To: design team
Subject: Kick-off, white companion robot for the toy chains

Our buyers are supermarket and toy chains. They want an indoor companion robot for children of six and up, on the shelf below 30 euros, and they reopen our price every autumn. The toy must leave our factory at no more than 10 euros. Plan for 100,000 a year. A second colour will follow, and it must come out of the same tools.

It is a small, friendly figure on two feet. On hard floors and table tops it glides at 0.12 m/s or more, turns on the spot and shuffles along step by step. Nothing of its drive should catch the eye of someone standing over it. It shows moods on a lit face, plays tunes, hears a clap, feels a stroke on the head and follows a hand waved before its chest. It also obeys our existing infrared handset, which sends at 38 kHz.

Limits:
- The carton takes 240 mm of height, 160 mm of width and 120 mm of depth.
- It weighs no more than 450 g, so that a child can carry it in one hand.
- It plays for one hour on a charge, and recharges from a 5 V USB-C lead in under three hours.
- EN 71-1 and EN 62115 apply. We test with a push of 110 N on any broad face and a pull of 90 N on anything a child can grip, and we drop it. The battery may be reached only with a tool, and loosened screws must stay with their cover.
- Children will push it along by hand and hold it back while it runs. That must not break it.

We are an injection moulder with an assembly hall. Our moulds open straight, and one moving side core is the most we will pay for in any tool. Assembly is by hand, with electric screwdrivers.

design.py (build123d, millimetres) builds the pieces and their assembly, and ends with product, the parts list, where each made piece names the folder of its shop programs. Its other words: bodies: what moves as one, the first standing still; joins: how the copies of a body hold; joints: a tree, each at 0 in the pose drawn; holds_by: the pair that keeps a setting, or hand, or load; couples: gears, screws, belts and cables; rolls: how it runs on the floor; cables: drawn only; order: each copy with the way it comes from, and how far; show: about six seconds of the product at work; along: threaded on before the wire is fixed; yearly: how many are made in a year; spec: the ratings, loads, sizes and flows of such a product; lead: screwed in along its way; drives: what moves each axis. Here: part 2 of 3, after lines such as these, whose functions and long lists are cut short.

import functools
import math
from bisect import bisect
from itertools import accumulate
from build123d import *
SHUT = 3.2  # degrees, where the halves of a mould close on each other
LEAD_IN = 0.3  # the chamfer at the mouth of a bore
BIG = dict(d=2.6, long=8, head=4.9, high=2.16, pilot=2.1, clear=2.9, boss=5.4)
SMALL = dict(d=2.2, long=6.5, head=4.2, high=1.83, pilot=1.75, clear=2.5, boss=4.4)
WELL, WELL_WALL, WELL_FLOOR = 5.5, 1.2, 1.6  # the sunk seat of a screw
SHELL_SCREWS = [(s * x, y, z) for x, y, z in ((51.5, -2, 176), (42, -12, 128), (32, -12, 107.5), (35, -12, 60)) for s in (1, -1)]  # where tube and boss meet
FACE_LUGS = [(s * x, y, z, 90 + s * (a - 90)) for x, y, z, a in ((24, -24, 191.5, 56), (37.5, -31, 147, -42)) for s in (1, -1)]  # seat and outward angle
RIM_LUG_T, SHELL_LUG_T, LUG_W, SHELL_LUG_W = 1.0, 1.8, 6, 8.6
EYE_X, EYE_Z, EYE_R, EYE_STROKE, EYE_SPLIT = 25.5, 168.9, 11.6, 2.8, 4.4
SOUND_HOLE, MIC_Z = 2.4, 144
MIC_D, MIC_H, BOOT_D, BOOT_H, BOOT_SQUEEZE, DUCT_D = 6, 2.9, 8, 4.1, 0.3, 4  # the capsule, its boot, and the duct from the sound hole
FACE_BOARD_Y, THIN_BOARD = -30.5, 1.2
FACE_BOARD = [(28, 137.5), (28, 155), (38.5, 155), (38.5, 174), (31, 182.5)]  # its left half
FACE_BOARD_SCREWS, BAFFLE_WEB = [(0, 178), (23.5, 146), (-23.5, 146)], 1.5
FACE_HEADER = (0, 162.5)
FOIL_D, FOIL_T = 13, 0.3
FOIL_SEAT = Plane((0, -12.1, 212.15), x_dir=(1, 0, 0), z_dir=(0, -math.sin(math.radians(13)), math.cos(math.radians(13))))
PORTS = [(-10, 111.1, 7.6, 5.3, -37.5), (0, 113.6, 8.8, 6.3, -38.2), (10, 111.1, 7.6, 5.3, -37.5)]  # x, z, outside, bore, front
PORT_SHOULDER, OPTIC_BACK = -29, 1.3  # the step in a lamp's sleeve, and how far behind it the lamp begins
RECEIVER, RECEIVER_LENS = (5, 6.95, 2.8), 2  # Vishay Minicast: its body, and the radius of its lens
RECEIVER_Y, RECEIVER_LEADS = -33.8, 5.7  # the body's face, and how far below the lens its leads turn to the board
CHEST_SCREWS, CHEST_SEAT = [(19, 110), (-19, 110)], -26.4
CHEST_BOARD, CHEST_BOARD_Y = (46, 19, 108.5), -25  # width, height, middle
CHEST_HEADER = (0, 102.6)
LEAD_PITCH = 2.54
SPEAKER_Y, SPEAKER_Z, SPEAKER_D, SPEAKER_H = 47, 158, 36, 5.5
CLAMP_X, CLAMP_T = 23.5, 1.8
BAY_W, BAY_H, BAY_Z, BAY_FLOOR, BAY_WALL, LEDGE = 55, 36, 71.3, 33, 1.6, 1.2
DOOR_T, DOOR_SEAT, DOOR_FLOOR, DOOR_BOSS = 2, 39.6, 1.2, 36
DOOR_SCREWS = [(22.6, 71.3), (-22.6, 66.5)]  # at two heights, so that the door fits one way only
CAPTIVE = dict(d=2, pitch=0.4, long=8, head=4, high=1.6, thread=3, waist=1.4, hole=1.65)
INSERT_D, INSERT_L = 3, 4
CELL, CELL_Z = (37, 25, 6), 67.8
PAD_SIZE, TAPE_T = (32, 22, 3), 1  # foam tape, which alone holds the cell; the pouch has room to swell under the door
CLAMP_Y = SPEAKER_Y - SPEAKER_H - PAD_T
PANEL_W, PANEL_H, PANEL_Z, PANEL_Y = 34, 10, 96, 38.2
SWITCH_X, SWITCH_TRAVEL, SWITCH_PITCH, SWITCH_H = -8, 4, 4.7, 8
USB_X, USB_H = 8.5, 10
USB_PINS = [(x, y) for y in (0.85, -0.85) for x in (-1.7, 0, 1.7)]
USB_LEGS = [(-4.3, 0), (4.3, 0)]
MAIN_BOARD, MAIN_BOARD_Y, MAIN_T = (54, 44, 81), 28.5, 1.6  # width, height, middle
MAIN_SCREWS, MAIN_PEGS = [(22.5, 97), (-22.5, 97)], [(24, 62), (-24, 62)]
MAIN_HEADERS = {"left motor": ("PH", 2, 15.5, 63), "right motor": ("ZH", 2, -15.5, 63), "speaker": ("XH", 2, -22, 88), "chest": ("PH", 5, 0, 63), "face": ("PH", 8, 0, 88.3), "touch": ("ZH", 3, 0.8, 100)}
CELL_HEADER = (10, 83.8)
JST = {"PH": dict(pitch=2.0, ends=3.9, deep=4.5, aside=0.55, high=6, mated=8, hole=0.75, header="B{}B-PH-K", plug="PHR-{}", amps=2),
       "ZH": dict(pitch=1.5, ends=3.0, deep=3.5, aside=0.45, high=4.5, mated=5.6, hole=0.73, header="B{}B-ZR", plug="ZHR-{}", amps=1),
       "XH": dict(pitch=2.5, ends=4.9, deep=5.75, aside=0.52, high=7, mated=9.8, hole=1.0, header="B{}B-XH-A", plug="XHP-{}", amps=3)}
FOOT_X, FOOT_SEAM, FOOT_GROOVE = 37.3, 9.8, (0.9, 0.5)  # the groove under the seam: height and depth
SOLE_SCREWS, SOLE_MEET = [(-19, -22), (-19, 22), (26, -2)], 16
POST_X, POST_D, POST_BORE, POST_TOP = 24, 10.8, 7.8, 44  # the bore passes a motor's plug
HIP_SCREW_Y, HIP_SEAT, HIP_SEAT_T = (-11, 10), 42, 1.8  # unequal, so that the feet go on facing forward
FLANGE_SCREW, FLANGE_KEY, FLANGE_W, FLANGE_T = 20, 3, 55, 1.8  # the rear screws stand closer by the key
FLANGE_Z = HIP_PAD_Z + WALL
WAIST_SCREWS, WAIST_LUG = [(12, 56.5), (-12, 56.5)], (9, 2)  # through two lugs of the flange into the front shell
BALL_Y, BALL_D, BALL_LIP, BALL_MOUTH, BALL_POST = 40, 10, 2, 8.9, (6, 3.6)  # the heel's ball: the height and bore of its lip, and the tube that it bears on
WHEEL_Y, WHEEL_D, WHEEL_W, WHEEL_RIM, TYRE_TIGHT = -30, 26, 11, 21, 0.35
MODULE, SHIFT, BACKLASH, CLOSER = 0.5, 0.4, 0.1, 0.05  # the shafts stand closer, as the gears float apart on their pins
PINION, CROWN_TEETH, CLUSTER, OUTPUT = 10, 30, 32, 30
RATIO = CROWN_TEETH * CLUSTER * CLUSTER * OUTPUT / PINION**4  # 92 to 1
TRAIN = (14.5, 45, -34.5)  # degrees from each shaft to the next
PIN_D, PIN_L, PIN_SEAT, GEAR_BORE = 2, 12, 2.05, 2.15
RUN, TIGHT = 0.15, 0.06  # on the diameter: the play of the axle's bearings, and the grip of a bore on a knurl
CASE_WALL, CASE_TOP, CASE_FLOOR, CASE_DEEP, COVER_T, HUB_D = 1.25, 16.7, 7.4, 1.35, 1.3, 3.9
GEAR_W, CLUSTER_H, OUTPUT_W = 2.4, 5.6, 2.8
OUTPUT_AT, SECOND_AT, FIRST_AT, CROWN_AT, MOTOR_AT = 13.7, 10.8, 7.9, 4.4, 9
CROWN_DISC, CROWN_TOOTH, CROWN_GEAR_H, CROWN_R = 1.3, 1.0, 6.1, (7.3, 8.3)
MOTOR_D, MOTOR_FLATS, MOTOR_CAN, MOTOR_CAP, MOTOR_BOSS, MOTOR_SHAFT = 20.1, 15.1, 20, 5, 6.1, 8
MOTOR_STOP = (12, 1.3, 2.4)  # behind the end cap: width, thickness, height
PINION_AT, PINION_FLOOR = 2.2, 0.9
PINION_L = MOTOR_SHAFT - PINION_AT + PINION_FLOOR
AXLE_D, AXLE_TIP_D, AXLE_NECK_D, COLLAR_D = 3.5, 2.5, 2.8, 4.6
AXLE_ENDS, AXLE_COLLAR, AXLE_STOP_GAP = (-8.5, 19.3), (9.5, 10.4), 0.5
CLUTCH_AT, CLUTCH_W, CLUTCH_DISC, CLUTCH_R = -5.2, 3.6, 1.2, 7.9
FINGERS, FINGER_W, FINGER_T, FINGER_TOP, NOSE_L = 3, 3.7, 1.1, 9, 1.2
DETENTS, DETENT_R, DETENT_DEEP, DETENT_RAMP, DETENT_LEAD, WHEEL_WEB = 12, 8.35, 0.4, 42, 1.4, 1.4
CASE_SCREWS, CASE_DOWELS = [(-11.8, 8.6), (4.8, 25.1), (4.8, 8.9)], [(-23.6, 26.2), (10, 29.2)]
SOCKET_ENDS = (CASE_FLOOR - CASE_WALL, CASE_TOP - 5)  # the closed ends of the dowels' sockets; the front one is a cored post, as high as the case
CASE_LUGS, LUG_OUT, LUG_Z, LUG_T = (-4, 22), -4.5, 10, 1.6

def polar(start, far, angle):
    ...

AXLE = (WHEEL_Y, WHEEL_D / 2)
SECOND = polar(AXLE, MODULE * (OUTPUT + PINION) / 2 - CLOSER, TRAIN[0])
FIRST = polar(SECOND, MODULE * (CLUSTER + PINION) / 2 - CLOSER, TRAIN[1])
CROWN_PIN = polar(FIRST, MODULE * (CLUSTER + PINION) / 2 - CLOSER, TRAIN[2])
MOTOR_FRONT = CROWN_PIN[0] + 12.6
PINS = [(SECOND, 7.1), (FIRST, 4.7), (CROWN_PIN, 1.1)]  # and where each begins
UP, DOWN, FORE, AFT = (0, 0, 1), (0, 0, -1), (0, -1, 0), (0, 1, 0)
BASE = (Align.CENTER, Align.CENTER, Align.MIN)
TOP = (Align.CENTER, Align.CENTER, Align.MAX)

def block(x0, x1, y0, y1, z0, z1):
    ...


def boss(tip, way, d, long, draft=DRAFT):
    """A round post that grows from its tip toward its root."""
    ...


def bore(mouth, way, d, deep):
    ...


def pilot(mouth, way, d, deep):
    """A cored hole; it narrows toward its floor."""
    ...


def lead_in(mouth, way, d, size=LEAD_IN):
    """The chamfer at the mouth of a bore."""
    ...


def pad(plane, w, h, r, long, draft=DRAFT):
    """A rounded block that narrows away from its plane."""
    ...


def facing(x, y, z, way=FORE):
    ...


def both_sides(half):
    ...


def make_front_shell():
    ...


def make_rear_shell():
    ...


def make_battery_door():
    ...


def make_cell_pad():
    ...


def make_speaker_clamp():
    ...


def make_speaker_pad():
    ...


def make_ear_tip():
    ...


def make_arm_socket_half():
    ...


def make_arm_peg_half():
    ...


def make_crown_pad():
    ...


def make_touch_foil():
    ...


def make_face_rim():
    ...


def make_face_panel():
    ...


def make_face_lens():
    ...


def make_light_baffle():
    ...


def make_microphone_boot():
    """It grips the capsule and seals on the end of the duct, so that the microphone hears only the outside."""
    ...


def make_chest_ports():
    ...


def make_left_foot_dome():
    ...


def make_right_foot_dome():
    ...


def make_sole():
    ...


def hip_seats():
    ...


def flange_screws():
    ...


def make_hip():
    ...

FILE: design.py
def make_hip_flange():
    wide, thick = WAIST_LUG
    with BuildPart() as flange:
        with BuildSketch():
            RectangleRounded(FLANGE_W, FLANGE_W, 3)
        extrude(amount=FLANGE_T)
        chamfer(flange.edges().group_by(Axis.Z)[0], 0.5)  # it leads the shells' floors in
        with BuildSketch():
            RectangleRounded(2 * FLANGE_SCREW, 26, 5)
            with Locations(*flange_screws()):
                Circle(BIG["clear"] / 2)
        extrude(amount=FLANGE_T, mode=Mode.SUBTRACT)
        # two braced lugs, forked so that their screws clamp them at the height that the posts set
        for x, z in WAIST_SCREWS:
            top = z - FLANGE_Z + 3
            with BuildSketch(Plane.YZ.offset(x - wide)):
                Polygon((-FLANGE_W / 2, FLANGE_T), (4.5 * thick - FLANGE_W / 2, FLANGE_T), (thick - FLANGE_W / 2, top), (-FLANGE_W / 2, top), align=None)
            braced = extrude(amount=2 * wide, dir=(1, 0, 0), mode=Mode.PRIVATE) & pad(Plane((x, 5 - FLANGE_W / 2, FLANGE_T)), wide, 10, 0, top, 0.55)
            add(braced.cut(pad(Plane((x, 5 + thick - FLANGE_W / 2, top), x_dir=(1, 0, 0), z_dir=DOWN), wide - 2.4, 10.2, 0, top - FLANGE_T, 0.55),
                           pad(Plane((x, -FLANGE_W / 2, top), x_dir=(1, 0, 0), z_dir=DOWN), BIG["clear"] + 0.1, 6, 0, 3 + BIG["clear"] / 2 + 0.3, 0.55)))
    return flange.part


# ================================================================ wheel drive
def toothed(teeth, shift):
    """The outline of an involute gear of 20 degrees, with a tooth on +X."""
    pitch, pressure = MODULE * teeth / 2, math.radians(20)
    base, root, tip = pitch * math.cos(pressure), pitch - MODULE * (1.25 - shift), pitch + MODULE * (min(shift, 0.3) + 1)
    inv = lambda a: math.tan(a) - a
    half = lambda r: math.degrees((MODULE * (math.pi / 2 + 2 * shift * math.tan(pressure)) - BACKLASH / 2) / (2 * pitch) + inv(pressure) - inv(math.acos(min(base / r, 1))))
    radii, edges = (max(base, root), (max(base, root) + tip) / 2, tip), []
    for k in range(teeth):
        spot = lambda r, way, step=0: (*polar((0, 0), r, (k + step) * 360 / teeth + way * half(r)), 0)
        edges += [Edge.make_three_point_arc(*(spot(r, way) for r in radii)) for way in (-1, 1)]
        edges += [Edge.make_line(spot(tip, -1), spot(tip, 1)), Edge.make_line(spot(root, 1), spot(root, -1, 1))]
        edges += [Edge.make_line(spot(root, way), spot(base, way)) for way in (-1, 1) if root < base]
    outline = Face(Wire(edges))
    return outline if outline.normal_at().Z > 0 else -outline


def make_pinion():
    with BuildPart() as pinion:
        extrude(toothed(PINION, SHIFT), PINION_L)
        # pressed on the knurl of the motor's 2 mm shaft, until the shaft's end meets the floor of the bore
        add([bore((0, 0, 0), UP, PIN_D - TIGHT, PINION_L - PINION_FLOOR), lead_in((0, 0, 0), UP, PIN_D - TIGHT)], mode=Mode.SUBTRACT)
    return pinion.part


def crown_tooth():
    """A face gear's tooth: at each radius, the rack that runs with the pinion there."""
    def rack(r):
        pitch, pressure, ratio = MODULE * PINION / 2, math.radians(20), CROWN_TEETH / PINION
        slant = math.acos(pitch * math.cos(pressure) * ratio / r)
        space = r / ratio * ((math.pi / 2 + 2 * SHIFT * math.tan(pressure)) * 2 / PINION + 2 * (math.tan(pressure) - pressure - math.tan(slant) + slant)) + BACKLASH
        level = MOTOR_AT - CROWN_AT - r / ratio
        half = lambda z: (2 * math.pi * r / CROWN_TEETH - space) / 2 - (z - level) * math.tan(slant)
        low, high = CROWN_DISC - 0.05, CROWN_DISC + CROWN_TOOTH
        return Wire.make_polygon([(r, -half(low), low), (r, half(low), low), (r, half(high), high), (r, -half(high), high)])
    return Solid.make_loft([rack(r) for r in CROWN_R], ruled=True)


def make_crown_gear():
    with BuildPart() as gear:
        Cylinder(CROWN_R[1] + 0.05, CROWN_DISC, align=BASE)
        with PolarLocations(0, CROWN_TEETH):
            add(crown_tooth())
        extrude(toothed(PINION, SHIFT), CROWN_GEAR_H)
        Hole(GEAR_BORE / 2)
        add(lead_in((0, 0, 0), UP, GEAR_BORE), mode=Mode.SUBTRACT)
    return gear.part


def make_cluster_gear():
    with BuildPart() as gear:
        extrude(toothed(CLUSTER, -SHIFT), GEAR_W)
        extrude(toothed(PINION, SHIFT), CLUSTER_H)
        with BuildSketch(Plane.XY.offset(GEAR_W)):  # the web is thinned between hub and rim
            Circle(5.9)
            Circle(3.6, mode=Mode.SUBTRACT)
        extrude(amount=-1, mode=Mode.SUBTRACT)
        Hole(GEAR_BORE / 2)
        add(lead_in((0, 0, 0), UP, GEAR_BORE), mode=Mode.SUBTRACT)
    return gear.part


def make_output_gear():
    with BuildPart() as gear:
        extrude(toothed(OUTPUT, -SHIFT), OUTPUT_W)
        with BuildSketch(Plane.XY.offset(OUTPUT_W)):
            Circle(5.3)
            Circle(2.6, mode=Mode.SUBTRACT)
        extrude(amount=-1.3, mode=Mode.SUBTRACT)
        Hole((PIN_D - TIGHT) / 2)  # pressed on the axle's knurl, up to its shoulder
        add(lead_in((0, 0, 0), UP, PIN_D - TIGHT), mode=Mode.SUBTRACT)
    return gear.part


def axle_profile():
    """From its free end: the clutch's seat, the journal of wheel and case, the collar, a neck that clears the next gear, and the output gear's seat."""
    tip, journal, collar, neck, seat = (d / 2 for d in (AXLE_TIP_D, AXLE_D, COLLAR_D, AXLE_NECK_D, PIN_D))
    (start, end), shoulder, root = AXLE_ENDS, CLUTCH_AT + CLUTCH_W, 0.25
    return [(0, start), (tip - LEAD_IN, start), (tip, start + LEAD_IN), (tip, shoulder - root), (tip + root, shoulder), (journal, shoulder), (journal, AXLE_COLLAR[0]), (collar, AXLE_COLLAR[0]),
            (collar, AXLE_COLLAR[1]), (neck, AXLE_COLLAR[1]), (neck, OUTPUT_AT), (seat + root, OUTPUT_AT), (seat, OUTPUT_AT + root), (seat, end - LEAD_IN), (seat - LEAD_IN, end), (0, end)]


def make_axle():  # knurled under the clutch and the output gear
    with BuildPart() as axle:
        with BuildSketch(Plane.XZ):
            Polygon(*axle_profile(), align=None)
        revolve(axis=Axis.Z)
    return axle.part


def nose(grow=0.0):
    """The outline of a finger's nose, and of the detent that it lies in."""
    tip, foot = DETENT_R + DETENT_DEEP + grow, CLUTCH_R - 0.1
    half = lambda r: 0.25 + (tip - r) / math.tan(math.radians(DETENT_RAMP))
    return Face(Wire.make_polygon([(foot, -half(foot), 0), (tip, -half(tip), 0), (tip, half(tip), 0), (foot, half(foot), 0)]))


def make_wheel():
    r, w, bush = WHEEL_RIM / 2, WHEEL_W / 2, (AXLE_D + RUN) / 2
    web, hub, ring = w - WHEEL_WEB, CLUTCH_AT + CLUTCH_W + 0.2, CLUTCH_AT + FINGER_TOP - NOSE_L - 0.2
    with BuildPart() as wheel:
        with BuildSketch(Plane.XZ):
            Polygon((bush, hub), (bush + 1.2, hub), (bush + 1.3, web), (DETENT_R, web), (DETENT_R, ring), (r - 1.45, ring - DETENT_LEAD), (r - 1.3, -w), (r - 0.35, -w), (r - 0.05, -w + 0.4),
                    (r + 0.05, w - 1), (r + 1, w - 1), (r + 1, w), (bush + 1.3, w), (bush + 1.2, w + 0.35), (bush + 0.4, w + 0.35), (bush, w - 0.05), align=None)
        revolve(axis=Axis.Z)
        with BuildSketch(Plane.XY.offset(web)):  # the detents of the slip clutch; the cone before them leads its noses in at any angle
            with PolarLocations(0, DETENTS):
                add(nose(0.03))
        extrude(amount=ring - DETENT_LEAD - web, mode=Mode.SUBTRACT)
        with PolarLocations(r - 0.3, DETENTS):  # ribs that key the tyre
            add(boss((0, 0, 1 - w), UP, 1.05, WHEEL_W - 2))
    return wheel.part


def make_tyre():
    r, seat, w = WHEEL_D / 2, WHEEL_RIM / 2 - TYRE_TIGHT, (WHEEL_W - 1) / 2
    with BuildPart() as tyre:
        with BuildSketch(Plane.XZ):
            with BuildLine():
                Polyline((r - 0.15, w - 0.5), (r - 0.65, w), (seat + 0.05, w), (seat - 0.05, -w), (r - 0.65, -w), (r - 0.15, 0.5 - w))
                ThreePointArc((r - 0.15, 0.5 - w), (r, 0), (r - 0.15, w - 0.5))
            make_face()
        revolve(axis=Axis.Z)
    return tyre.part


def make_slip_clutch():
    """A cap with three fingers along the axle. Each nose rides out of its detent with 2.4 N, which takes 0.08 N m either way round."""
    with BuildPart() as finger:
        for z, out, thick, wide in ((CLUTCH_DISC - 0.1, CLUTCH_R, FINGER_T, FINGER_W), (FINGER_TOP, CLUTCH_R + 0.1, FINGER_T - 0.15, FINGER_W - 0.2)):
            with BuildSketch(Plane.XY.offset(z)):
                with Locations((out - thick / 2, 0)):
                    Rectangle(thick, wide)
        loft()
        extrude(nose().moved(Pos(0, 0, FINGER_TOP)), NOSE_L, dir=DOWN)
        chamfer(finger.edges().group_by(Axis.X)[-1].sort_by(Axis.Z)[-1], DETENT_DEEP)
    with BuildPart() as clutch:
        with BuildSketch():
            Circle(CLUTCH_R + 0.3)
            with PolarLocations(CLUTCH_R + 1, FINGERS):  # flats, past which the mould reaches the noses
                Rectangle(2, 6, mode=Mode.SUBTRACT)
        extrude(amount=CLUTCH_DISC)
        Cylinder(2.8, CLUTCH_W, align=BASE)
        with PolarLocations(0, FINGERS):
            add(finger.part)
        Hole((AXLE_TIP_D - TIGHT) / 2)  # pressed on the axle's knurl, up to its shoulder
        add(lead_in((0, 0, CLUTCH_W), DOWN, AXLE_TIP_D - TIGHT), mode=Mode.SUBTRACT)
    return clutch.part


def gear_room(grow):
    """The outline round the spur gears."""
    with BuildSketch() as room:
        with BuildLine():
            rounds = [(AXLE, 8.3 + grow), (CROWN_PIN, 8.85 + grow), (FIRST, 8.85 + grow)]
            ways = [math.degrees(math.atan2(q[1] - p[1], q[0] - p[0]) - math.acos((r - s) / math.dist(p, q))) for (p, r), (q, s) in zip(rounds, rounds[1:] + rounds[:1])]
            for k, (centre, r) in enumerate(rounds):
                CenterArc(centre, r, ways[k - 1], (ways[k] - ways[k - 1]) % 360)
                Line(polar(centre, r, ways[k]), polar(*rounds[(k + 1) % 3], ways[k]))
        make_face()
    return room.face()


def motor_room(grow):
    """The outline round the crown gear's rear half, the pinion and the motor's can."""
    start, end = CROWN_PIN[0] + 2, MOTOR_FRONT + MOTOR_CAN + 0.2
    with BuildSketch() as room:
        with Locations(((start + end) / 2, CROWN_PIN[1])):
            RectangleRounded(end - start + 2 * grow, MOTOR_D + 0.4 + 2 * grow, 0.3 + grow)
    return room.face()


def sunk(outline, floor):
    """An outline drawn down from the rim of the gear case, with draft."""
    return Solid.extrude_taper(outline.moved(Pos(0, 0, CASE_TOP)), Vector(0, 0, floor - CASE_TOP), 0.6)


def case_lugs():
    return [Plane((x, LUG_Z, LUG_OUT), x_dir=(1, 0, 0), z_dir=(0, 1, 0)) for x in CASE_LUGS]


def make_gear_case():
    motor_y, can_end, bearing = CROWN_PIN[1], MOTOR_FRONT + MOTOR_CAN, AXLE_COLLAR[0] - 0.15
    pin_seats = [(*SECOND, SECOND_AT - 0.15), (*FIRST, FIRST_AT - 0.15), (*CROWN_PIN, CROWN_AT - 0.05)]
    with BuildPart() as case:
        add([sunk(gear_room(CASE_WALL), CASE_FLOOR - CASE_WALL), sunk(motor_room(CASE_WALL), CASE_DEEP - CASE_WALL)])
        add(boss((*CROWN_PIN, CASE_DEEP - CASE_WALL), UP, 19.5, CASE_FLOOR - CASE_DEEP + 0.5))
        add([boss((*FIRST, PINS[1][1] - 1.1), UP, HUB_D, 3), *(boss((*at, end), UP, HUB_D, CASE_TOP - end) for at, end in zip(CASE_DOWELS, SOCKET_ENDS))])
        add([sunk(gear_room(0), CASE_FLOOR), sunk(motor_room(0), CASE_DEEP), boss((*CROWN_PIN, CASE_DEEP), UP, 17.15, CASE_FLOOR - CASE_DEEP + 0.2)], mode=Mode.SUBTRACT)
        # the wall before the motor, slotted for its boss, and the opening for its end cap
        add(pad(Plane((MOTOR_FRONT - 0.8, motor_y, CASE_DEEP - 0.5)), 1.55, MOTOR_D + 1.6, 0, CASE_TOP - CASE_DEEP + 0.3, 0.55))
        add(bore((MOTOR_FRONT - 3, motor_y, MOTOR_AT), (1, 0, 0), MOTOR_BOSS + 0.15, 4) + pad(Plane((MOTOR_FRONT - 1, motor_y, CASE_TOP), x_dir=(1, 0, 0), z_dir=DOWN), 4, MOTOR_BOSS + 0.35, 0, CASE_TOP - MOTOR_AT), mode=Mode.SUBTRACT)
        add([case_end_opening(), dome_relief()], mode=Mode.SUBTRACT)
        # the floor runs on beside the cap, to a stop behind it
        (wide, thick, high), stop = MOTOR_STOP, can_end + MOTOR_CAP + 0.2
        add([block(x, stop + thick, motor_y - wide / 2, motor_y + wide / 2, CASE_DEEP - CASE_WALL, top) for x, top in ((can_end, CASE_DEEP), (stop, CASE_DEEP + high))])
        # bearing of the axle, seats of the pins, screw bosses
        add([boss((*AXLE, bearing), DOWN, AXLE_D + 2.8, 2.5), *(boss(at, DOWN, HUB_D + more, long) for at, more, long in zip(pin_seats, (-0.3, -0.5, 1), (4, 1, 3.5)))])
        add(boss((CROWN_PIN[0] + CROWN_R[0], motor_y, CROWN_AT - 0.12), DOWN, 2, 3.2))  # backs the crown gear where the pinion presses on it
        add(boss((*CASE_SCREWS[0], CASE_TOP), DOWN, SMALL["boss"], CASE_TOP - CASE_FLOOR + 0.5))
        # the inner half of the front dowel's socket, which takes the load of the axle's bearing in the cover
        add(boss((*CASE_DOWELS[0], CASE_TOP), DOWN, HUB_D, CASE_TOP - CASE_FLOOR + 0.5) & sunk(gear_room(CASE_WALL / 2), CASE_FLOOR - CASE_WALL / 2))
        add([pad(Plane((x + 0.4, y + math.copysign(0.3, y - motor_y), CASE_DEEP - 0.5)), 5.6, 5.3, 0.8, CASE_TOP - CASE_DEEP + 0.5) for x, y in CASE_SCREWS[1:]])
        add([bore((*AXLE, 5), UP, AXLE_D + RUN, 8), *(bore((*at, start - 0.05), UP, PIN_SEAT, 6) for at, start in PINS),
             *(pilot((*at, CASE_TOP), DOWN, PIN_SEAT, CASE_TOP - end - 2) for at, end in zip(CASE_DOWELS, SOCKET_ENDS))], mode=Mode.SUBTRACT)
        add([lead_in((*AXLE, bearing), DOWN, AXLE_D + RUN), *(lead_in(at, DOWN, PIN_SEAT) for at in pin_seats + [(*at, CASE_TOP) for at in CASE_DOWELS])], mode=Mode.SUBTRACT)
        add([pilot((*at, CASE_TOP), DOWN, SMALL["pilot"], CASE_TOP - floor - 0.3) for at, floor in zip(CASE_SCREWS, (CASE_FLOOR, CASE_DEEP, CASE_DEEP))], mode=Mode.SUBTRACT)
        # two lugs for the sole
        add([pad(Plane((x, LUG_Z + LUG_T / 2, CASE_DEEP - 0.5), x_dir=(1, 0, 0), z_dir=DOWN), 7, LUG_T + 0.1, 0, CASE_DEEP - 0.5 - LUG_OUT + 3, 0.55) for x in CASE_LUGS])
        add([bore(lug.offset(-1).origin, lug.z_dir, SMALL["clear"], 4) for lug in case_lugs()], mode=Mode.SUBTRACT)
    return case.part


def case_end_opening():
    """It passes the whole section of a 130 motor, 20.1 x 15.1."""
    top = CASE_TOP + 0.5
    wide = MOTOR_D + 0.3 + 2 * (top - MOTOR_AT) * math.tan(math.radians(SHUT))
    return pad(Plane((MOTOR_FRONT + MOTOR_CAN + 3.5, CROWN_PIN[1], top), x_dir=(1, 0, 0), z_dir=DOWN), 10, wide, 0, top - CASE_DEEP, SHUT)


def dome_relief():
    """The rear upper corner of case and cover gives way to the foot's dome."""
    return pad(Plane((MOTOR_FRONT + MOTOR_CAN + 1, CROWN_PIN[1] + MOTOR_D / 2 + 1.5, CASE_TOP + 2), x_dir=(1, 0, 0), z_dir=DOWN), 9, 8, 1, 3.5, 5)


def make_gear_cover():
    top, axle_end = CASE_TOP + COVER_T, AXLE_ENDS[1] + 0.3
    hubs = [(*SECOND, SECOND_AT + CLUSTER_H + 0.15), (*FIRST, FIRST_AT + CLUSTER_H + 0.15), (*CROWN_PIN, CROWN_AT + CROWN_GEAR_H + 0.1)]
    with BuildPart() as cover:
        add([Solid.extrude_taper(outline.moved(Pos(0, 0, CASE_TOP)), Vector(0, 0, COVER_T), 30) for outline in (gear_room(CASE_WALL), motor_room(CASE_WALL))])
        add([boss((*at, top), DOWN, HUB_D - 0.6, COVER_T, 12) for at in CASE_DOWELS])
        add([dome_relief(), *(bore((*at, top), DOWN, SMALL["clear"], COVER_T) for at in CASE_SCREWS)], mode=Mode.SUBTRACT)
        # hubs for the axle and the pins, two dowels, and a tongue that holds the motor's boss down
        add([boss((*AXLE, axle_end + 1), DOWN, 4.6, axle_end + 1.5 - top), boss((*SECOND, PINS[0][1] + PIN_L + 1.2), DOWN, HUB_D + 0.4, 3)])
        add([boss(at, UP, HUB_D, CASE_TOP - at[2] + 0.5) for at in hubs])
        add([bore((*at, CASE_TOP), DOWN, PIN_SEAT - 0.1, 2.4) + Solid.make_cone(PIN_SEAT / 2 - 0.05, 0.65, 0.4, Plane((*at, CASE_TOP - 2.4), z_dir=DOWN)) for at in CASE_DOWELS])
        add(pad(Plane((MOTOR_FRONT - 0.8, CROWN_PIN[1], CASE_TOP), x_dir=(1, 0, 0), z_dir=DOWN), 1.3, MOTOR_BOSS - 0.1, 0, CASE_TOP - MOTOR_AT - MOTOR_BOSS / 2 - 0.05))
        add([bore((*AXLE, axle_end), DOWN, PIN_D + RUN, 5), *(bore((*at, start + PIN_L + 0.15), DOWN, PIN_SEAT, 8) for at, start in PINS)], mode=Mode.SUBTRACT)
        add([lead_in((*AXLE, CASE_TOP), UP, PIN_D + RUN, 0.5), *(lead_in(at, UP, PIN_SEAT, 0.45) for at in hubs)], mode=Mode.SUBTRACT)
        add(pilot((*CROWN_PIN, top), DOWN, PIN_SEAT, top - PINS[2][1] - PIN_L - COVER_T), mode=Mode.SUBTRACT)  # the long hub is cored from outside
    return cover.part


# ================================================================ circuit boards
def header_pins(series, ways, x, z):
    return [(x + JST[series]["pitch"] * (k - (ways - 1) / 2), z) for k in range(ways)]


def header_holes(series, ways, x, z):
    return JST[series]["hole"], header_pins(series, ways, x, z)


def lead_holes(x, z, leads):
    return [(x + LEAD_PITCH * (k - (leads - 1) / 2), z) for k in range(leads)]


def bare_board(outline, middle, thick, holes):
    """A board that stands upright: its y is the robot's height less middle."""
    with BuildPart() as board:
        with BuildSketch():
            Polygon(*[(x, z - middle) for x, z in outline], align=None)
            for d, spots in holes:
                with Locations(*[(x, z - middle) for x, z in spots]):
                    Circle(d / 2, mode=Mode.SUBTRACT)
        extrude(amount=thick)
    return board.part


def board_outline(wide, high, middle, corner=1):
    x, low, top = wide / 2, middle - high / 2, middle + high / 2
    return both_sides([(x - corner, low), (x, low + corner), (x, top - corner), (x - corner, top)])


def make_main_board():
    headers = [header_holes(*header) for header in (*MAIN_HEADERS.values(), ("PH", 3, *CELL_HEADER))]
    return bare_board(board_outline(*MAIN_BOARD), MAIN_BOARD[2], MAIN_T, [
        (SMALL["clear"], MAIN_SCREWS), (2.2, MAIN_PEGS), *headers, (1.6, [(SWITCH_X + k * SWITCH_PITCH, PANEL_Z) for k in (-1, 0, 1)]),
        (0.7, [(USB_X + x, PANEL_Z + z) for x, z in USB_PINS]), (1.3, [(USB_X + x, PANEL_Z + z) for x, z in USB_LEGS])])


def make_face_board():
    return bare_board(both_sides(FACE_BOARD), EYE_Z, THIN_BOARD, [(BIG["clear"], FACE_BOARD_SCREWS), header_holes("PH", 8, *FACE_HEADER), (0.8, lead_holes(0, MIC_Z, 2))])


def make_chest_board():
    leads = [p for x, z, *_ in PORTS[::2] for p in lead_holes(x, z, 2)] + lead_holes(0, PORTS[1][1] - RECEIVER_LEADS, 3)
    return bare_board(board_outline(*CHEST_BOARD), CHEST_BOARD[2], THIN_BOARD, [(BIG["clear"], CHEST_SCREWS), header_holes("PH", 5, *CHEST_HEADER), (0.9, leads)])


# ================================================================ bought parts
def make_screw(d, long, head, high, waist=None, thread=None, **_):
    """A pan head on a pointed shank, or on a waist with a short thread at its end."""
    shank = ([(0.38 * d, -long), (d / 2, 0.12 * d - long), (d / 2, thread - long), (waist / 2, thread - long + 0.15), (waist / 2, 0)] if waist
             else [(0.1 * d, -long), (d / 2, 0.8 * d - long), (d / 2, 0)])
    with BuildPart() as screw:
        with BuildSketch(Plane.XZ):
            with BuildLine():
                Polyline((0.335 * head, high), (0, high), (0, -long), *shank, (head / 2, 0), (head / 2, 0.5 * high))
                TangentArc((head / 2, 0.5 * high), (0.335 * head, high), tangent=(0, 1))
            make_face()
        revolve(axis=Axis.Z)
        with BuildSketch(Plane.XY.offset(high)):  # cross recess
            Rectangle(d, 0.22 * d)
            Rectangle(0.22 * d, d)
        extrude(amount=-0.55 * high, mode=Mode.SUBTRACT)
    return screw.part


def make_insert():
    with BuildPart() as insert:
        Cylinder(INSERT_D / 2, INSERT_L, align=TOP)
        Hole(CAPTIVE["d"] / 2)
    return insert.part


def make_ball():
    with BuildPart() as ball:
        Sphere(BALL_D / 2)
    return ball.part


def make_pin():
    with BuildPart() as pin:
        Cylinder(PIN_D / 2, PIN_L, align=BASE)
        chamfer(pin.edges().filter_by(GeomType.CIRCLE), LEAD_IN)
    return pin.part


def make_motor():
    long = MOTOR_CAN + MOTOR_CAP
    with BuildPart() as motor:
        with BuildSketch():
            Circle(MOTOR_D / 2)
            Rectangle(MOTOR_D + 1, MOTOR_FLATS, mode=Mode.INTERSECT)
        extrude(amount=-long)  # the plastic end cap is flush with the can
        fillet(motor.faces().sort_by(Axis.Z)[-1].edges(), 0.9)
        Cylinder(MOTOR_BOSS / 2, 1.6, align=BASE)
        Cylinder(PIN_D / 2 + 0.02, 5.2, mode=Mode.SUBTRACT)
        with Locations((0, 0, -long)):
            Cylinder(MOTOR_BOSS / 2, 1.5, align=TOP)  # rear bearing
            with Locations((6.6, 0), (-6.6, 0)):
                Box(0.4, 2, 3, align=TOP)  # terminals
    return motor.part


def make_motor_shaft():
    with BuildPart() as shaft:
        with Locations((0, 0, -2.5)):
            Cylinder(PIN_D / 2, MOTOR_SHAFT + 2.5, align=BASE)
        chamfer(shaft.edges().group_by(Axis.Z)[-1], 0.2)
    return shaft.part


def make_capacitor():
    with BuildPart() as capacitor:
        Cylinder(2, 2)
        fillet(capacitor.edges().filter_by(GeomType.CIRCLE), 0.7)
        Box(12.8, 0.5, 0.5)  # its leads, bent out to the motor's terminals
    return capacitor.part


def make_speaker():
    r, gasket, tray, floor = SPEAKER_D / 2, -0.7, -3, 14.5
    with BuildPart() as basket:
        with BuildSketch(Plane.XZ):
            Polygon((0, tray), (floor, tray), (r - 3.2, gasket), (r - 2.4, gasket), (r - 2.4, 0), (r, 0), (r, gasket - 0.5), (r - 2.7, gasket - 0.5), (floor + 0.4, tray - 0.5),
                    (8, tray - 0.5), (8, 0.5 - SPEAKER_H), (7.5, -SPEAKER_H), (0, -SPEAKER_H), align=None)
        revolve(axis=Axis.Z)
        with PolarLocations(11.25, 6):
            Hole(1.5)
        with Locations((0, -11.9, tray - 0.4)):
            Box(6, 4, 0.8, align=TOP)  # terminals
    return basket.part


def make_speaker_cone():
    edge = SPEAKER_D / 2 - 2.42
    with BuildPart() as cone:
        with BuildSketch(Plane.XZ):
            line = [(edge, -0.7), (edge - 3.3, -0.7), (5.8, -2.4), (2.9, -1.3), (0, -1)]
            Polygon(*line, *[(x, z + 0.25) for x, z in line[::-1]], align=None)
        revolve(axis=Axis.Z)
    return cone.part


def make_cell():
    long, wide, thick = CELL
    with BuildPart() as cell:
        with Locations((-2, 0, 0)):
            Box(long - 4, wide, thick, align=BASE)
        fillet(cell.edges().filter_by(Axis.X), 0.3 * thick)
        with Locations((long / 2 - 2, 0, thick / 2)):
            Box(4, wide - 1.5, 0.8 * thick)  # the protection board under its tape
    return cell.part


def make_microphone():
    with BuildPart() as capsule:
        Cylinder(MIC_D / 2, MIC_H - 0.2, align=BASE)
        fillet(capsule.edges().group_by(Axis.Z)[-1], 0.25)
        Cylinder(2.2, MIC_H, align=BASE)  # dust cloth
        with Locations(*lead_holes(0, 0, 2)):
            Cylinder(0.25, 2, align=TOP)
    return capsule.part


def make_emitter():
    d = 5
    with BuildPart() as lamp:
        Cylinder(d / 2, 8.6, align=BASE)
        fillet(lamp.edges().group_by(Axis.Z)[-1], d / 2 - 0.15)
        Cylinder(d / 2 + 0.4, 1, align=BASE)
        with Locations(*lead_holes(0, 0, 2)):
            Box(0.5, 0.5, 5.6, align=TOP)
    return lamp.part


def make_receiver():
    """A TSOP38238 that looks along z from the face of its body; its leads are bent square, back to the board."""
    (wide, high, thick), bend = RECEIVER, -1.6
    with BuildPart() as receiver:
        with Locations((0, (wide - high) / 2, 0)):
            Box(wide, high, thick, align=TOP)
        Sphere(RECEIVER_LENS)
        for x, _ in lead_holes(0, 0, 3):
            add([block(x - 0.25, x + 0.25, -RECEIVER_LEADS - 0.25, -3, bend - 0.25, bend + 0.25),
                 block(x - 0.25, x + 0.25, -RECEIVER_LEADS - 0.25, 0.25 - RECEIVER_LEADS, RECEIVER_Y - CHEST_BOARD_Y - 2.8, bend)])
    return receiver.part


def make_switch():
    with BuildPart() as switch:
        Box(12.7, 6.9, SWITCH_H, align=BASE)
        with Locations((0, 0, SWITCH_H)):
            Box(SWITCH_TRAVEL + 4.2, 3.2, 2, mode=Mode.SUBTRACT)
        with GridLocations(SWITCH_PITCH, 1, 3, 1):
            Box(1.2, 0.4, 3.2, align=TOP)
    return switch.part


def make_switch_lever():
    with BuildPart() as lever:
        with Locations((-SWITCH_TRAVEL / 2, 0, SWITCH_H - 0.95)):
            Box(4, 3, 4.95, align=BASE)
    return lever.part


def make_usb_socket():
    with BuildPart() as socket:  # USB Type-C: mouth 8.34 x 2.56, 6.2 deep, tongue 6.69 x 0.7
        with BuildSketch():
            SlotOverall(8.94, 3.16)
        extrude(amount=USB_H)
        with BuildSketch(Plane.XY.offset(USB_H)):
            SlotOverall(8.34, 2.56)
            Rectangle(6.69, 0.7, mode=Mode.SUBTRACT)
        extrude(amount=-6.2, mode=Mode.SUBTRACT)
        with Locations(*USB_PINS):
            Box(0.4, 0.25, 2.4, align=TOP)
        with Locations(*USB_LEGS):
            Box(0.3, 0.9, 2.4, align=TOP)
    return socket.part


@functools.cache
def make_header(series, ways):
    size = JST[series]
    long, deep = size["pitch"] * (ways - 1) + size["ends"], size["deep"]
    with BuildPart() as header:
        with Locations((0, -size["aside"], 0)):
            Box(long, deep, size["high"], align=BASE)
            with Locations((0, 0, 1.5)):
                Box(long - 1, deep - 1, size["high"], align=BASE, mode=Mode.SUBTRACT)
                with Locations((0, deep / 2 - 0.25, 0)):
                    Box(long - 3, 1, size["high"], align=BASE, mode=Mode.SUBTRACT)  # the key's slot
        with Locations(*header_pins(series, ways, 0, 0)):
            Box(0.5, 0.5, 3.2, align=TOP)
    return header.part


@functools.cache
def make_plug(series, ways):
    size = JST[series]
    long, deep, high = size["pitch"] * (ways - 1) + size["ends"], size["deep"], size["mated"]
    with BuildPart() as plug:
        with Locations((0, -size["aside"], 1.5)):
            Box(long - 0.94, deep - 1, high - 1.5, align=BASE)
            with Locations((0, deep / 2 - 0.3, 0)):
                Box(long - 3.1, 0.5, high - 1.5, align=BASE)  # key
        with Locations((0, -size["aside"], high)):
            Box(long - 0.1, deep, 1, align=TOP)
    return plug.part


# ================================================================ places
SIDES = {"left": 1, "right": -1}


def driven(at, way):
    """A screw whose head bears at this point and whose shank points that way."""
    return Plane(at, z_dir=-Vector(way)).location


def drive(side):
    return Pos(side * FOOT_X, 0, 0) * Plane.YZ.location


def in_drive(side, at, z):
    return tuple((drive(side) * Pos(*at, z)).position)


def meshed(angle, way, teeth, mate):
    """How a gear stands so that it meshes with one that stands at angle, from which it lies that way."""
    return way + 180 + 180 / mate - (angle - way) * teeth / mate


SECOND_TURN = meshed(0, TRAIN[0], OUTPUT, PINION)
FIRST_TURN = meshed(SECOND_TURN, TRAIN[1], CLUSTER, PINION)
CROWN_TURN = meshed(FIRST_TURN, TRAIN[2], CLUSTER, PINION)

PINION_TURN = 90 - (CROWN_TURN + 180 / CROWN_TEETH) * CROWN_TEETH / PINION
MOTOR = Plane((MOTOR_FRONT, CROWN_PIN[1], MOTOR_AT), x_dir=(0, 1, 0), z_dir=(-1, 0, 0)).location
ON_MAIN = {name: facing(x, MAIN_BOARD_Y - MAIN_T, z).location for name, (*_, x, z) in MAIN_HEADERS.items()}
ON_CELL = facing(CELL_HEADER[0], MAIN_BOARD_Y, CELL_HEADER[1], AFT).location
ON_FACE = facing(FACE_HEADER[0], FACE_BOARD_Y + THIN_BOARD, FACE_HEADER[1], AFT).location
ON_CHEST = facing(CHEST_HEADER[0], CHEST_BOARD_Y + THIN_BOARD, CHEST_HEADER[1], AFT).location
HEADERS = {("PH", 2): [ON_MAIN["left motor"]], ("PH", 3): [ON_CELL], ("PH", 5): [ON_MAIN["chest"], ON_CHEST], ("PH", 8): [ON_MAIN["face"], ON_FACE],
           ("ZH", 2): [ON_MAIN["right motor"]], ("ZH", 3): [ON_MAIN["touch"]], ("XH", 2): [ON_MAIN["speaker"]]}
HEEL = {s: (s * FOOT_X, BALL_Y, BALL_D / 2) for s in SIDES.values()}


def connectors(make, series, ways):
    return [place * make(series, ways) for place in HEADERS[series, ways]]


if __name__ == "__main__":
    big, small, captive, insert, pin = make_screw(**BIG), make_screw(**SMALL), make_screw(**CAPTIVE), make_insert(), make_pin()
    sides, about_turn = (1, -1), (Location(), Rot(0, 0, 180))
    ear_tip, socket_half, peg_half, sole, ball = make_ear_tip(), make_arm_socket_half(), make_arm_peg_half(), make_sole(), make_ball()
    case, cover, motor, shaft, capacitor = make_gear_case(), make_gear_cover(), make_motor(), make_motor_shaft(), make_capacitor()
    pinion, crown_gear, cluster, output = make_pinion(), make_crown_gear(), make_cluster_gear(), make_output_gear()
    axle, wheel, tyre, clutch, emitter = make_axle(), make_wheel(), make_tyre(), make_slip_clutch(), make_emitter()
    speaker_at, switch_at = facing(0, SPEAKER_Y, SPEAKER_Z, AFT).rotated((0, 180, 0)).location, facing(SWITCH_X, MAIN_BOARD_Y, PANEL_Z, AFT).location
    assembly = Compound(children=[
        Location() * make_front_shell(),  # Front shell-1
        Location() * make_rear_shell(),  # Rear shell-1
        *[place * ear_tip for place in about_turn],  # Ear tip
        *[place * socket_half for place in about_turn],  # Arm socket half
        *[place * peg_half for place in about_turn],  # Arm peg half
        Location() * make_crown_pad(),  # Crown pad-1
        FOIL_SEAT.offset(-FOIL_T).location * make_touch_foil(),  # Touch foil-1
        Location() * make_face_rim(),  # Face rim-1
        Location() * make_face_panel(),  # Face panel-1
        Location() * make_face_lens(),  # Face lens-1
        Location() * make_light_baffle(),  # Light baffle-1
        facing(0, FACE_BOARD_Y + THIN_BOARD, EYE_Z).location * make_face_board(),  # Face board-1
        facing(0, FACE_BOARD_Y, MIC_Z).location * make_microphone(),  # Microphone-1
        facing(0, FACE_BOARD_Y, MIC_Z).location * make_microphone_boot(),  # Microphone boot-1
        Location() * make_chest_ports(),  # Chest ports-1
        facing(0, CHEST_BOARD_Y + THIN_BOARD, CHEST_BOARD[2]).location * make_chest_board(),  # Chest board-1
        *[facing(x, PORT_SHOULDER + OPTIC_BACK, z).location * emitter for x, z, *_ in PORTS[::2]],  # Infrared emitter
        facing(0, RECEIVER_Y, PORTS[1][1]).location * make_receiver(),  # Infrared receiver-1
        speaker_at * make_speaker(),  # Speaker-1
        speaker_at * make_speaker_cone(),  # Speaker cone-1
        facing(0, CLAMP_Y, SPEAKER_Z).location * make_speaker_clamp(),  # Speaker clamp-1
        facing(0, CLAMP_Y, SPEAKER_Z, AFT).location * make_speaker_pad(),  # Speaker pad-1
        facing(0, MAIN_BOARD_Y, MAIN_BOARD[2]).location * make_main_board(),  # Main board-1
        switch_at * make_switch(),  # Power switch-1
        switch_at * make_switch_lever(),  # Power switch lever-1
        facing(USB_X, MAIN_BOARD_Y, PANEL_Z, AFT).location * make_usb_socket(),  # Charging socket-1
        *connectors(make_header, "PH", 2),  # Header 2 way
        *connectors(make_header, "PH", 3),  # Header 3 way
        *connectors(make_header, "PH", 5),  # Header 5 way
        *connectors(make_header, "PH", 8),  # Header 8 way
        *connectors(make_header, "ZH", 2),  # Small header 2 way
        *connectors(make_header, "ZH", 3),  # Small header 3 way
        *connectors(make_header, "XH", 2),  # Large header 2 way
        *connectors(make_plug, "PH", 2),  # Plug 2 way
        *connectors(make_plug, "PH", 3),  # Plug 3 way
        *connectors(make_plug, "PH", 5),  # Plug 5 way
        *connectors(make_plug, "PH", 8),  # Plug 8 way
        *connectors(make_plug, "ZH", 2),  # Small plug 2 way
        *connectors(make_plug, "ZH", 3),  # Small plug 3 way
        *connectors(make_plug, "XH", 2),  # Large plug 2 way
        facing(0, BAY_FLOOR, CELL_Z, AFT).location * make_cell_pad(),  # Cell pad-1
        facing(0, BAY_FLOOR + TAPE_T, CELL_Z, AFT).location * Rot(0, 0, 180) * make_cell(),  # Cell-1
        Location() * make_battery_door(),  # Battery door-1
        Location() * make_hip(),  # Hip-1
        Pos(0, 0, FLANGE_Z) * make_hip_flange(),  # Hip flange-1
        Pos(FOOT_X, 0, 0) * make_left_foot_dome(),  # Left foot dome-1
        Pos(-FOOT_X, 0, 0) * make_right_foot_dome(),  # Right foot dome-1
        *[Pos(s * FOOT_X, 0, 0) * sole for s in sides],  # Sole
        *[Pos(HEEL[s]) * ball for s in sides],  # Heel ball
        *[drive(s) * case for s in sides],  # Gear case
        *[drive(s) * cover for s in sides],  # Gear cover
        *[drive(s) * MOTOR * motor for s in sides],  # Motor
        *[drive(s) * MOTOR * shaft for s in sides],  # Motor shaft
        *[drive(s) * MOTOR * Pos(0, 0, -MOTOR_CAN - MOTOR_CAP - 2.6) * capacitor for s in sides],  # Suppression capacitor
        *[drive(s) * MOTOR * Pos(0, 0, PINION_AT) * Rot(0, 0, PINION_TURN) * pinion for s in sides],  # Pinion
        *[drive(s) * Pos(*CROWN_PIN, CROWN_AT) * Rot(0, 0, CROWN_TURN) * crown_gear for s in sides],  # Crown gear
        *[drive(s) * Pos(*at, z) * Rot(0, 0, turn) * cluster for at, z, turn in ((FIRST, FIRST_AT, FIRST_TURN), (SECOND, SECOND_AT, SECOND_TURN)) for s in sides],  # Cluster gear
        *[drive(s) * Pos(*AXLE, OUTPUT_AT) * output for s in sides],  # Output gear
        *[drive(s) * Pos(*AXLE) * axle for s in sides],  # Axle
        *[drive(s) * Pos(*AXLE, CLUTCH_AT) * clutch for s in sides],  # Slip clutch
        *[drive(s) * Pos(*AXLE) * wheel for s in sides],  # Wheel
        *[drive(s) * Pos(*AXLE, -0.5) * tyre for s in sides],  # Tyre
        *[drive(s) * Pos(*at, start) * pin for s in sides for at, start in PINS],  # Gear pin
        *[drive(s) * Pos(*at, CASE_TOP + COVER_T) * small for s in sides for at in CASE_SCREWS],  # Cover screw
        *[Pos(s * FOOT_X + LUG_OUT, y, LUG_Z + LUG_T) * small for s in sides for y in CASE_LUGS],  # Drive screw
        *[driven((s * FOOT_X + x, y, SOLE_MEET - WELL_FLOOR), UP) * big for s in sides for x, y in SOLE_SCREWS],  # Sole screw
        *[Pos(x, y, z + HIP_SEAT_T) * big for x, y, z in hip_seats()],  # Hip screw
        *[Pos(x, y, FLANGE_Z + FLANGE_T) * big for x, y in flange_screws()],  # Flange screw
        *[driven((x, WAIST_LUG[1] - FLANGE_W / 2, z), FORE) * big for x, z in WAIST_SCREWS],  # Waist screw
        *[driven((x, y + RIM_LUG_T + SHELL_LUG_T, z), FORE) * big for x, y, z, _ in FACE_LUGS],  # Face screw
        *[driven((x, FACE_BOARD_Y + THIN_BOARD, z), FORE) * big for x, z in FACE_BOARD_SCREWS],  # Baffle screw
        *[driven((x, CHEST_BOARD_Y + THIN_BOARD, z), FORE) * big for x, z in CHEST_SCREWS],  # Chest screw
        *[driven((s * CLAMP_X, CLAMP_Y - CLAMP_T, SPEAKER_Z), AFT) * small for s in sides],  # Clamp screw
        *[driven((x, MAIN_BOARD_Y - MAIN_T, z), AFT) * small for x, z in MAIN_SCREWS],  # Board screw
        *[driven((x, y + WELL_FLOOR, z), FORE) * big for x, y, z in SHELL_SCREWS],  # Shell screw
        *[driven((x, DOOR_BOSS, z), FORE) * insert for x, z in DOOR_SCREWS],  # Door insert
        *[driven((x, DOOR_SEAT + DOOR_FLOOR, z), FORE) * captive for x, z in DOOR_SCREWS],  # Door screw
    ])


# ================================================================ the product
def made(name, material="ABS", finish="#f4f3ee plastic", **more):
    return {name: {"folder": name.lower().replace(" ", "_"), "material": material, "finish": finish, **more}}


def bought(name, what, material, finish, grams):
    return {name: {"bought": what, "material": material, "finish": finish, "grams": grams}}


def copies(name, first, last):
    return [f"{name}-{k}" for k in range(first, last + 1)]


def connector(part, series, ways):
    """The name of a header or plug."""
    return f"{ {'PH': '', 'ZH': 'small ', 'XH': 'large '}[series]}{part} {ways} way".capitalize()


def on_main(part):
    """The headers or plugs on the front of the main board."""
    return [f"{connector(part, series, ways)}-1" for series, ways, *_ in MAIN_HEADERS.values()]


def put(names, way=None, travel=30):
    return {"put": [names] if isinstance(names, str) else names, **({"from": way, "travel": travel} if way else {})}


def foot_steps(side, k):
    """One drive, and the foot round it."""
    out, back, dome = (1, 0, 0), (-1, 0, 0), f"{side.capitalize()} foot dome-1"
    return [
        {"group": f"{side} motor", "steps": [put([f"Motor-{k}", f"Motor shaft-{k}"]), put(f"Pinion-{k}", FORE, 12), put(f"Suppression capacitor-{k}", AFT, 8)]},
        {"group": f"{side} axle", "steps": [put(f"Axle-{k}"), put(f"Output gear-{k}", out, 10), put(f"Cluster gear-{k + 2}", (0, *polar((0, 0), 1, TRAIN[0])), 10)]},  # meshed, and lowered as one
        {"group": f"{side} wheel", "steps": [put(f"Wheel-{k}"), put(f"Tyre-{k}", back, 15)]},
        {"group": f"{side} drive", "steps": [
            put(f"Gear case-{k}"), put(copies("Gear pin", 3 * k - 2, 3 * k), out, 20), put(f"Crown gear-{k}", out, 20), put(f"Cluster gear-{k}", out, 20),
            put(f"@{side} axle", out), put(f"@{side} motor", out), put(f"Gear cover-{k}", out, 15), put(copies("Cover screw", 3 * k - 2, 3 * k), out, 12),
            put(f"@{side} wheel", back, 20), put(f"Slip clutch-{k}", back, 15)]},
        {"group": f"{side} foot", "steps": [
            put(f"Sole-{k}"), put(f"Heel ball-{k}", UP, 20), put(f"@{side} drive", UP), put(copies("Drive screw", 2 * k - 1, 2 * k), UP), put(dome, UP, 45), put(copies("Sole screw", 3 * k - 2, 3 * k), DOWN)]},
        {"group": f"{side} arm", "steps": [put(f"Arm socket half-{k}"), put(f"Arm peg half-{k}", (0, SIDES[side], 0), 10)]}]


def foot_joints(side, s):
    hinge = lambda name, at, axis: {"name": f"{side} {name}", "type": "hinge", "on": "body", "moves": f"{side} {name}", "at": at, "axis": axis}
    shafts = (("wheel", AXLE, 0), ("second gear", SECOND, SECOND_AT), ("first gear", FIRST, FIRST_AT), ("crown gear", CROWN_PIN, CROWN_AT))
    return [*(hinge(name, in_drive(s, at, z), (1, 0, 0)) for name, at, z in shafts), hinge("rotor", in_drive(s, (MOTOR_FRONT, CROWN_PIN[1]), MOTOR_AT), AFT),
            {**hinge("heel", HEEL[s], (1, 0, 0)), "type": "ball"}]


def wire(colour, d, *points):
    return {"d": d, "finish": f"{colour} plastic", "through": [["body", point] for point in points]}


def socket(name, core):
    """Where a core enters its plug on the front of the main board."""
    series, *_ = header = MAIN_HEADERS[name]
    x, z = header_pins(*header)[core]
    return x, MAIN_BOARD_Y - MAIN_T - JST[series]["mated"], z - JST[series]["aside"]


def motor_lead(s, pole):
    """From a terminal of the motor, over the gear case, up the dome's post and through the hip to the main board."""
    x, y, z = in_drive(s, (MOTOR_FRONT + MOTOR_CAN + MOTOR_CAP + 2, CROWN_PIN[1] + pole * 6.6), MOTOR_AT - 1)
    off, post, (plug_x, plug_y, plug_z) = 0.7 * pole, s * POST_X, socket("left motor" if s > 0 else "right motor", pole > 0)
    start = [(x, y, z), (x - 4, y - 0.4, z + 0.6)] if pole > 0 else [(x, y, z), (x - 2.6, y + 0.4, z + 3), (x - 4.6, y + 0.5, z + 6.5), (x - 8.4, y + 0.3, z + 9.5)]
    over = [(x - 10, y - 2.5, 23.2 + 1.3 * off), (x - 10.5, y - 12, 25 + off), (x - 10.5, 15, 28.5 + off)]
    cross = [(post + 6, 4 + off, 30), (post + 1, 1 + off, 33)] if s > 0 else [(x - 9, 9, 31 + off), (post - 8, 2.5 + off, 34), (post - 3, 0.5 + off, 35.4)]
    return wire("red" if pole > 0 else "black", 1.0, *start, *over, *cross, (post, off, 39), (post - s * 0.8, off, 44), (post - s * 5.5, 1 + off, 48.2), (s * 16, off, 53),
                *((plug_x, y, z) for y, z in ((-9, 63), (-14, 78), (-7, 88), (3, 82), (7, 68), (plug_y - 5, plug_z + 0.2), (plug_y, plug_z))))


def speaker_lead(pole):
    x, y, z = socket("speaker", pole > 0)
    return wire("red" if pole > 0 else "black", 1.0, (1.6 * pole, SPEAKER_Y - 4.2, SPEAKER_Z - 12), (1.6 * pole - 1, SPEAKER_Y - 9, SPEAKER_Z - 17), (pole - 12, 22, 122), (x + 1, 11, 102), (x, y - 6, z + 2.5), (x, y, z))


def ribbon(ways, *points):
    """Cores side by side down the middle of the body, through places in y and z; they fan out to a plug at each end."""
    pitches = [JST["PH"]["pitch"], 1.7, *[1.0] * (len(points) - 4), 1.7, JST["PH"]["pitch"]]
    colours = ("brown", "red", "orange", "yellow", "green", "blue", "purple", "grey")
    return [wire(colours[k], 0.9, *((pitch * (k - (ways - 1) / 2), y, z) for pitch, (y, z) in zip(pitches, points))) for k in range(ways)]


def touch_lead():
    x, y, z = socket("touch", 0)
    return wire("blue", 0.8, (0, -7.5, 212.8), (0, -5.5, 210.5), (-1, -3, 203), (-11, -8, 188), (-15, -15, 164), (-16, 14, 148), (-14, -6, 126), (-9, 6, 107), (x - 1, y - 6, z + 0.5), (x, y, z))


def cell_lead(colour, core):
    """50 mm long: round the cell's corner and along the top of the bay, to a plug that is pushed home before the cell is laid in."""
    k, start, y, top = core - 1, -CELL[0] / 2, BAY_FLOOR + TAPE_T + CELL[2] / 2, MAIN_BOARD_Y + PH_PLUG_H
    x, z = header_pins("PH", 3, *CELL_HEADER)[core][0], CELL_HEADER[1] + JST["PH"]["aside"]
    turn = [(start + u, y, z - 4 + v) for u, v in (polar((0, 0), 4 + k, angle) for angle in (270, 225, 180, 135, 90))]
    return wire(colour, 0.9, *turn, (-6, y + 1, z + k), (x - 4, top + 3, z + k), (x - 1.1, top + 2.3, z + k / 2), (x, top, z))


MOTOR_NAME, MOTOR_RPM, MOTOR_NM, GEAR_EFFICIENCY, CLUTCH_NM = "small brushed DC motor 130, 3.7 V, 13000 rpm, knurled shaft 2 x 8", 9300, 0.0007, 0.65, 0.08  # at 0.45 A, behind its driver
SPEAKER_NAME, SWITCH_NAME = "small loudspeaker 36 x 5.5, 8 ohm, 0.5 W", "slide switch SPDT, 12.7 x 6.9, 4 mm travel, lever 4"
FEET = [("left", 1), ("right", 2)]
PH_PLUG_H = JST["PH"]["mated"]
PLUG_Y = MAIN_BOARD_Y - MAIN_T - PH_PLUG_H
GLIDE, STEP = 180, 25
BLACK, NATURAL = "#121216 plastic", "#f1eee2 plastic"

product = {
    "name": "Companion toy robot",
    "yearly": 100000,
    "pieces": {
        **made("Front shell"), **made("Rear shell"), **made("Ear tip"), **made("Arm socket half"), **made("Arm peg half"), **made("Crown pad"), **made("Battery door"),
        **made("Hip"), **made("Hip flange"), **made("Left foot dome"), **made("Right foot dome"), **made("Sole"), **made("Speaker clamp"),
        **made("Face rim", finish="#f7aeb9 plastic"), **made("Face panel", finish=BLACK), **made("Face lens", "PC", "#e9e9ec plastic"), **made("Light baffle", finish=BLACK), **made("Chest ports", finish=BLACK),
        **made("Gear case", "acetal (POM)", NATURAL), **made("Gear cover", "acetal (POM)", NATURAL), **made("Pinion", "acetal (POM)", NATURAL), **made("Crown gear", "acetal (POM)", NATURAL), **made("Cluster gear", "acetal (POM)", NATURAL),
        **made("Output gear", "acetal (POM)", NATURAL), **made("Slip clutch", "acetal (POM)", NATURAL), **made("Wheel", "acetal (POM)", BLACK),
        **made("Tyre", "TPE", "black rubber"), **made("Microphone boot", "TPE", "black rubber"), **made("Axle", "bolt steel 23MnB4", "nickel"), **made("Touch foil", "copper", "copper"), **made("Cell pad", "foam", "black foam"), **made("Speaker pad", "foam", "black foam"),
        **made("Main board", "FR4", "green"), **made("Face board", "FR4", "black"), **made("Chest board", "FR4", "green"),
        **bought("Motor", MOTOR_NAME, "steel", "zinc steel", 16.6), **bought("Motor shaft", MOTOR_NAME, "steel", "steel", 0.27),
        **bought("Suppression capacitor", "ceramic disc capacitor 100 nF 50 V", "ceramic", "#c8792b plastic", 0.1),
        **bought("Speaker", SPEAKER_NAME, "zinc steel", "zinc steel", 8.7), **bought("Speaker cone", SPEAKER_NAME, "polyester film", "black", 0.26),
        **bought("Cell", "lithium pouch cell 602535, 3.7 V, 0.5 Ah, 5 C, with protection board and thermistor", "cell in aluminium foil", "aluminium", 10.5),
        **bought("Microphone", "6 mm electret condenser microphone on pins, 2 V", "aluminium", "black", 0.26),
        **bought("Infrared emitter", "infrared LED 5 mm, 940 nm, 1.3 V, 20 mA, 0.03 W", "epoxy", "#2b2630 plastic", 0.3),
        **bought("Infrared receiver", "infrared receiver module Vishay TSOP38238, 38 kHz, 2.5 to 5.5 V", "epoxy", BLACK, 0.25),
        **bought("Heel ball", "acetal ball 10 mm", "acetal (POM)", NATURAL, 0.74),
        **bought("Power switch", SWITCH_NAME, "zinc steel", "zinc steel", 1.54), **bought("Power switch lever", SWITCH_NAME, "pom", "black plastic", 0.3),
        **bought("Charging socket", "USB-C socket, upright, 6 pins, 5 V 3 A", "stainless steel", "steel", 0.8),
        **{connector(part, series, n): {"bought": f"JST {series} {part} {JST[series][part].format(n)}{contacts}, {JST[series]['amps']} A", "material": material, "finish": NATURAL, "grams": round(grams * n * JST[series]["pitch"], 2)}
           for part, contacts, material, grams in (("header", "", "nylon with tinned pins", 0.05), ("plug", " with crimped contacts", "nylon", 0.04)) for series, n in HEADERS},
        "Gear pin": {"bought": "ISO2338 2x12"}, "Door insert": {"bought": "INSERT M2x4"},
        "Door screw": {"bought": "captive pan head screw M2 x 8, cross recess, 3 mm of thread on a 1.4 mm waist", "material": "zinc steel", "finish": "zinc steel", "grams": 0.24,
                       "threads": [{"male": True, "d": CAPTIVE["d"], "pitch": CAPTIVE["pitch"], "from": (0, 0, CAPTIVE["thread"] - CAPTIVE["long"]), "to": (0, 0, -CAPTIVE["long"])}]},
        **{f"{n} screw": {"bought": "TAPPING 2.2x6.5"} for n in ("Cover", "Drive", "Clamp", "Board")},
        **{f"{n} screw": {"bought": "TAPPING 2.6x8"} for n in ("Sole", "Hip", "Flange", "Waist", "Face", "Baffle", "Chest", "Shell")}},
    "bodies": {
        "body": ["Front shell-1"], "switch": ["Power switch lever-1"],
        **{f"{side} {name}": members for side, k in FEET for name, members in {
            "wheel": [f"{n}-{k}" for n in ("Axle", "Output gear", "Slip clutch", "Wheel", "Tyre")], "second gear": [f"Cluster gear-{k + 2}"], "first gear": [f"Cluster gear-{k}"],
            "crown gear": [f"Crown gear-{k}"], "rotor": [f"Motor shaft-{k}", f"Pinion-{k}"], "heel": [f"Heel ball-{k}"]}.items()}},
    "joins": [
        *([f"{a}-{k}", f"{b}-{k}", how] for _, k in FEET for a, b, how in (
            ("Pinion", "Motor shaft", "press"), ("Output gear", "Axle", "press"), ("Slip clutch", "Axle", "press"), ("Tyre", "Wheel", "press"),
            ("Suppression capacitor", "Motor", "solder"), ("Arm peg half", "Arm socket half", "glue"))),
        ["Crown pad-1", "Rear shell-1", "snap"], ["Crown pad-1", "Front shell-1", "glue"],  # double-sided tape, 0.1 thick and not drawn
        ["Face lens-1", "Face panel-1", "glue"],  # a clear adhesive in the gap, so that the lens bears the middle of each eye all round against a thumb
        ["Touch foil-1", "Crown pad-1", "glue"], ["Cell pad-1", "Rear shell-1", "glue"], ["Cell-1", "Cell pad-1", "glue"], ["Speaker pad-1", "Speaker clamp-1", "glue"],  # self-adhesive
        ["Microphone boot-1", "Microphone-1", "press"], *([insert, "Rear shell-1", "press"] for insert in copies("Door insert", 1, 2)),  # the inserts are pressed in hot
        *([part, "Main board-1", "solder"] for part in ("Power switch-1", "Charging socket-1", "Header 3 way-1", *on_main("header"))),
        *([part, "Face board-1", "solder"] for part in ("Microphone-1", "Header 8 way-2")),
        *([part, "Chest board-1", "solder"] for part in ("Infrared emitter-1", "Infrared emitter-2", "Infrared receiver-1", "Header 5 way-2")),
        # A plug is held by the friction lock of its header, and pulls out by hand
        *([f"{connector('plug', *kind)}-{k + 1}", f"{connector('header', *kind)}-{k + 1}", "press"] for kind, places in HEADERS.items() for k in range(len(places)))],
    "joints": [
        *(joint for side, s in SIDES.items() for joint in foot_joints(side, s)),
        {"name": "power switch", "type": "slide", "on": "body", "moves": "switch", "at": (SWITCH_X, MAIN_BOARD_Y + SWITCH_H, PANEL_Z), "axis": (1, 0, 0), "range": [0, SWITCH_TRAVEL],
         "holds_by": ["Power switch lever-1", "Power switch-1"]}],
    "couples": [couple for side, k in FEET for couple in (
        {"follows": f"{side} second gear", "drive": f"{side} wheel", "ratio": -OUTPUT / PINION, "between": [f"Cluster gear-{k + 2}", f"Output gear-{k}"]},
        {"follows": f"{side} first gear", "drive": f"{side} second gear", "ratio": -CLUSTER / PINION, "between": [f"Cluster gear-{k}", f"Cluster gear-{k + 2}"]},
        {"follows": f"{side} crown gear", "drive": f"{side} first gear", "ratio": -CLUSTER / PINION, "between": [f"Crown gear-{k}", f"Cluster gear-{k}"]},
        {"follows": f"{side} rotor", "drive": f"{side} crown gear", "ratio": CROWN_TEETH / PINION, "between": [f"Pinion-{k}", f"Crown gear-{k}"]})],
    "drives": [{"joint": f"{side} wheel", "by": [f"Motor-{k}", f"Motor shaft-{k}"], "rated": round(MOTOR_NM * RATIO * GEAR_EFFICIENCY, 3), "peak": CLUTCH_NM,
                "speed": round(6 * MOTOR_RPM / RATIO), "brake": False} for side, k in FEET],
    "rolls": {"along": FORE, "wheels": [[f"{side} {name}", f"{piece}-{k}"] for name, piece in (("wheel", "Tyre"), ("heel.turn", "Heel ball")) for side, k in FEET]},
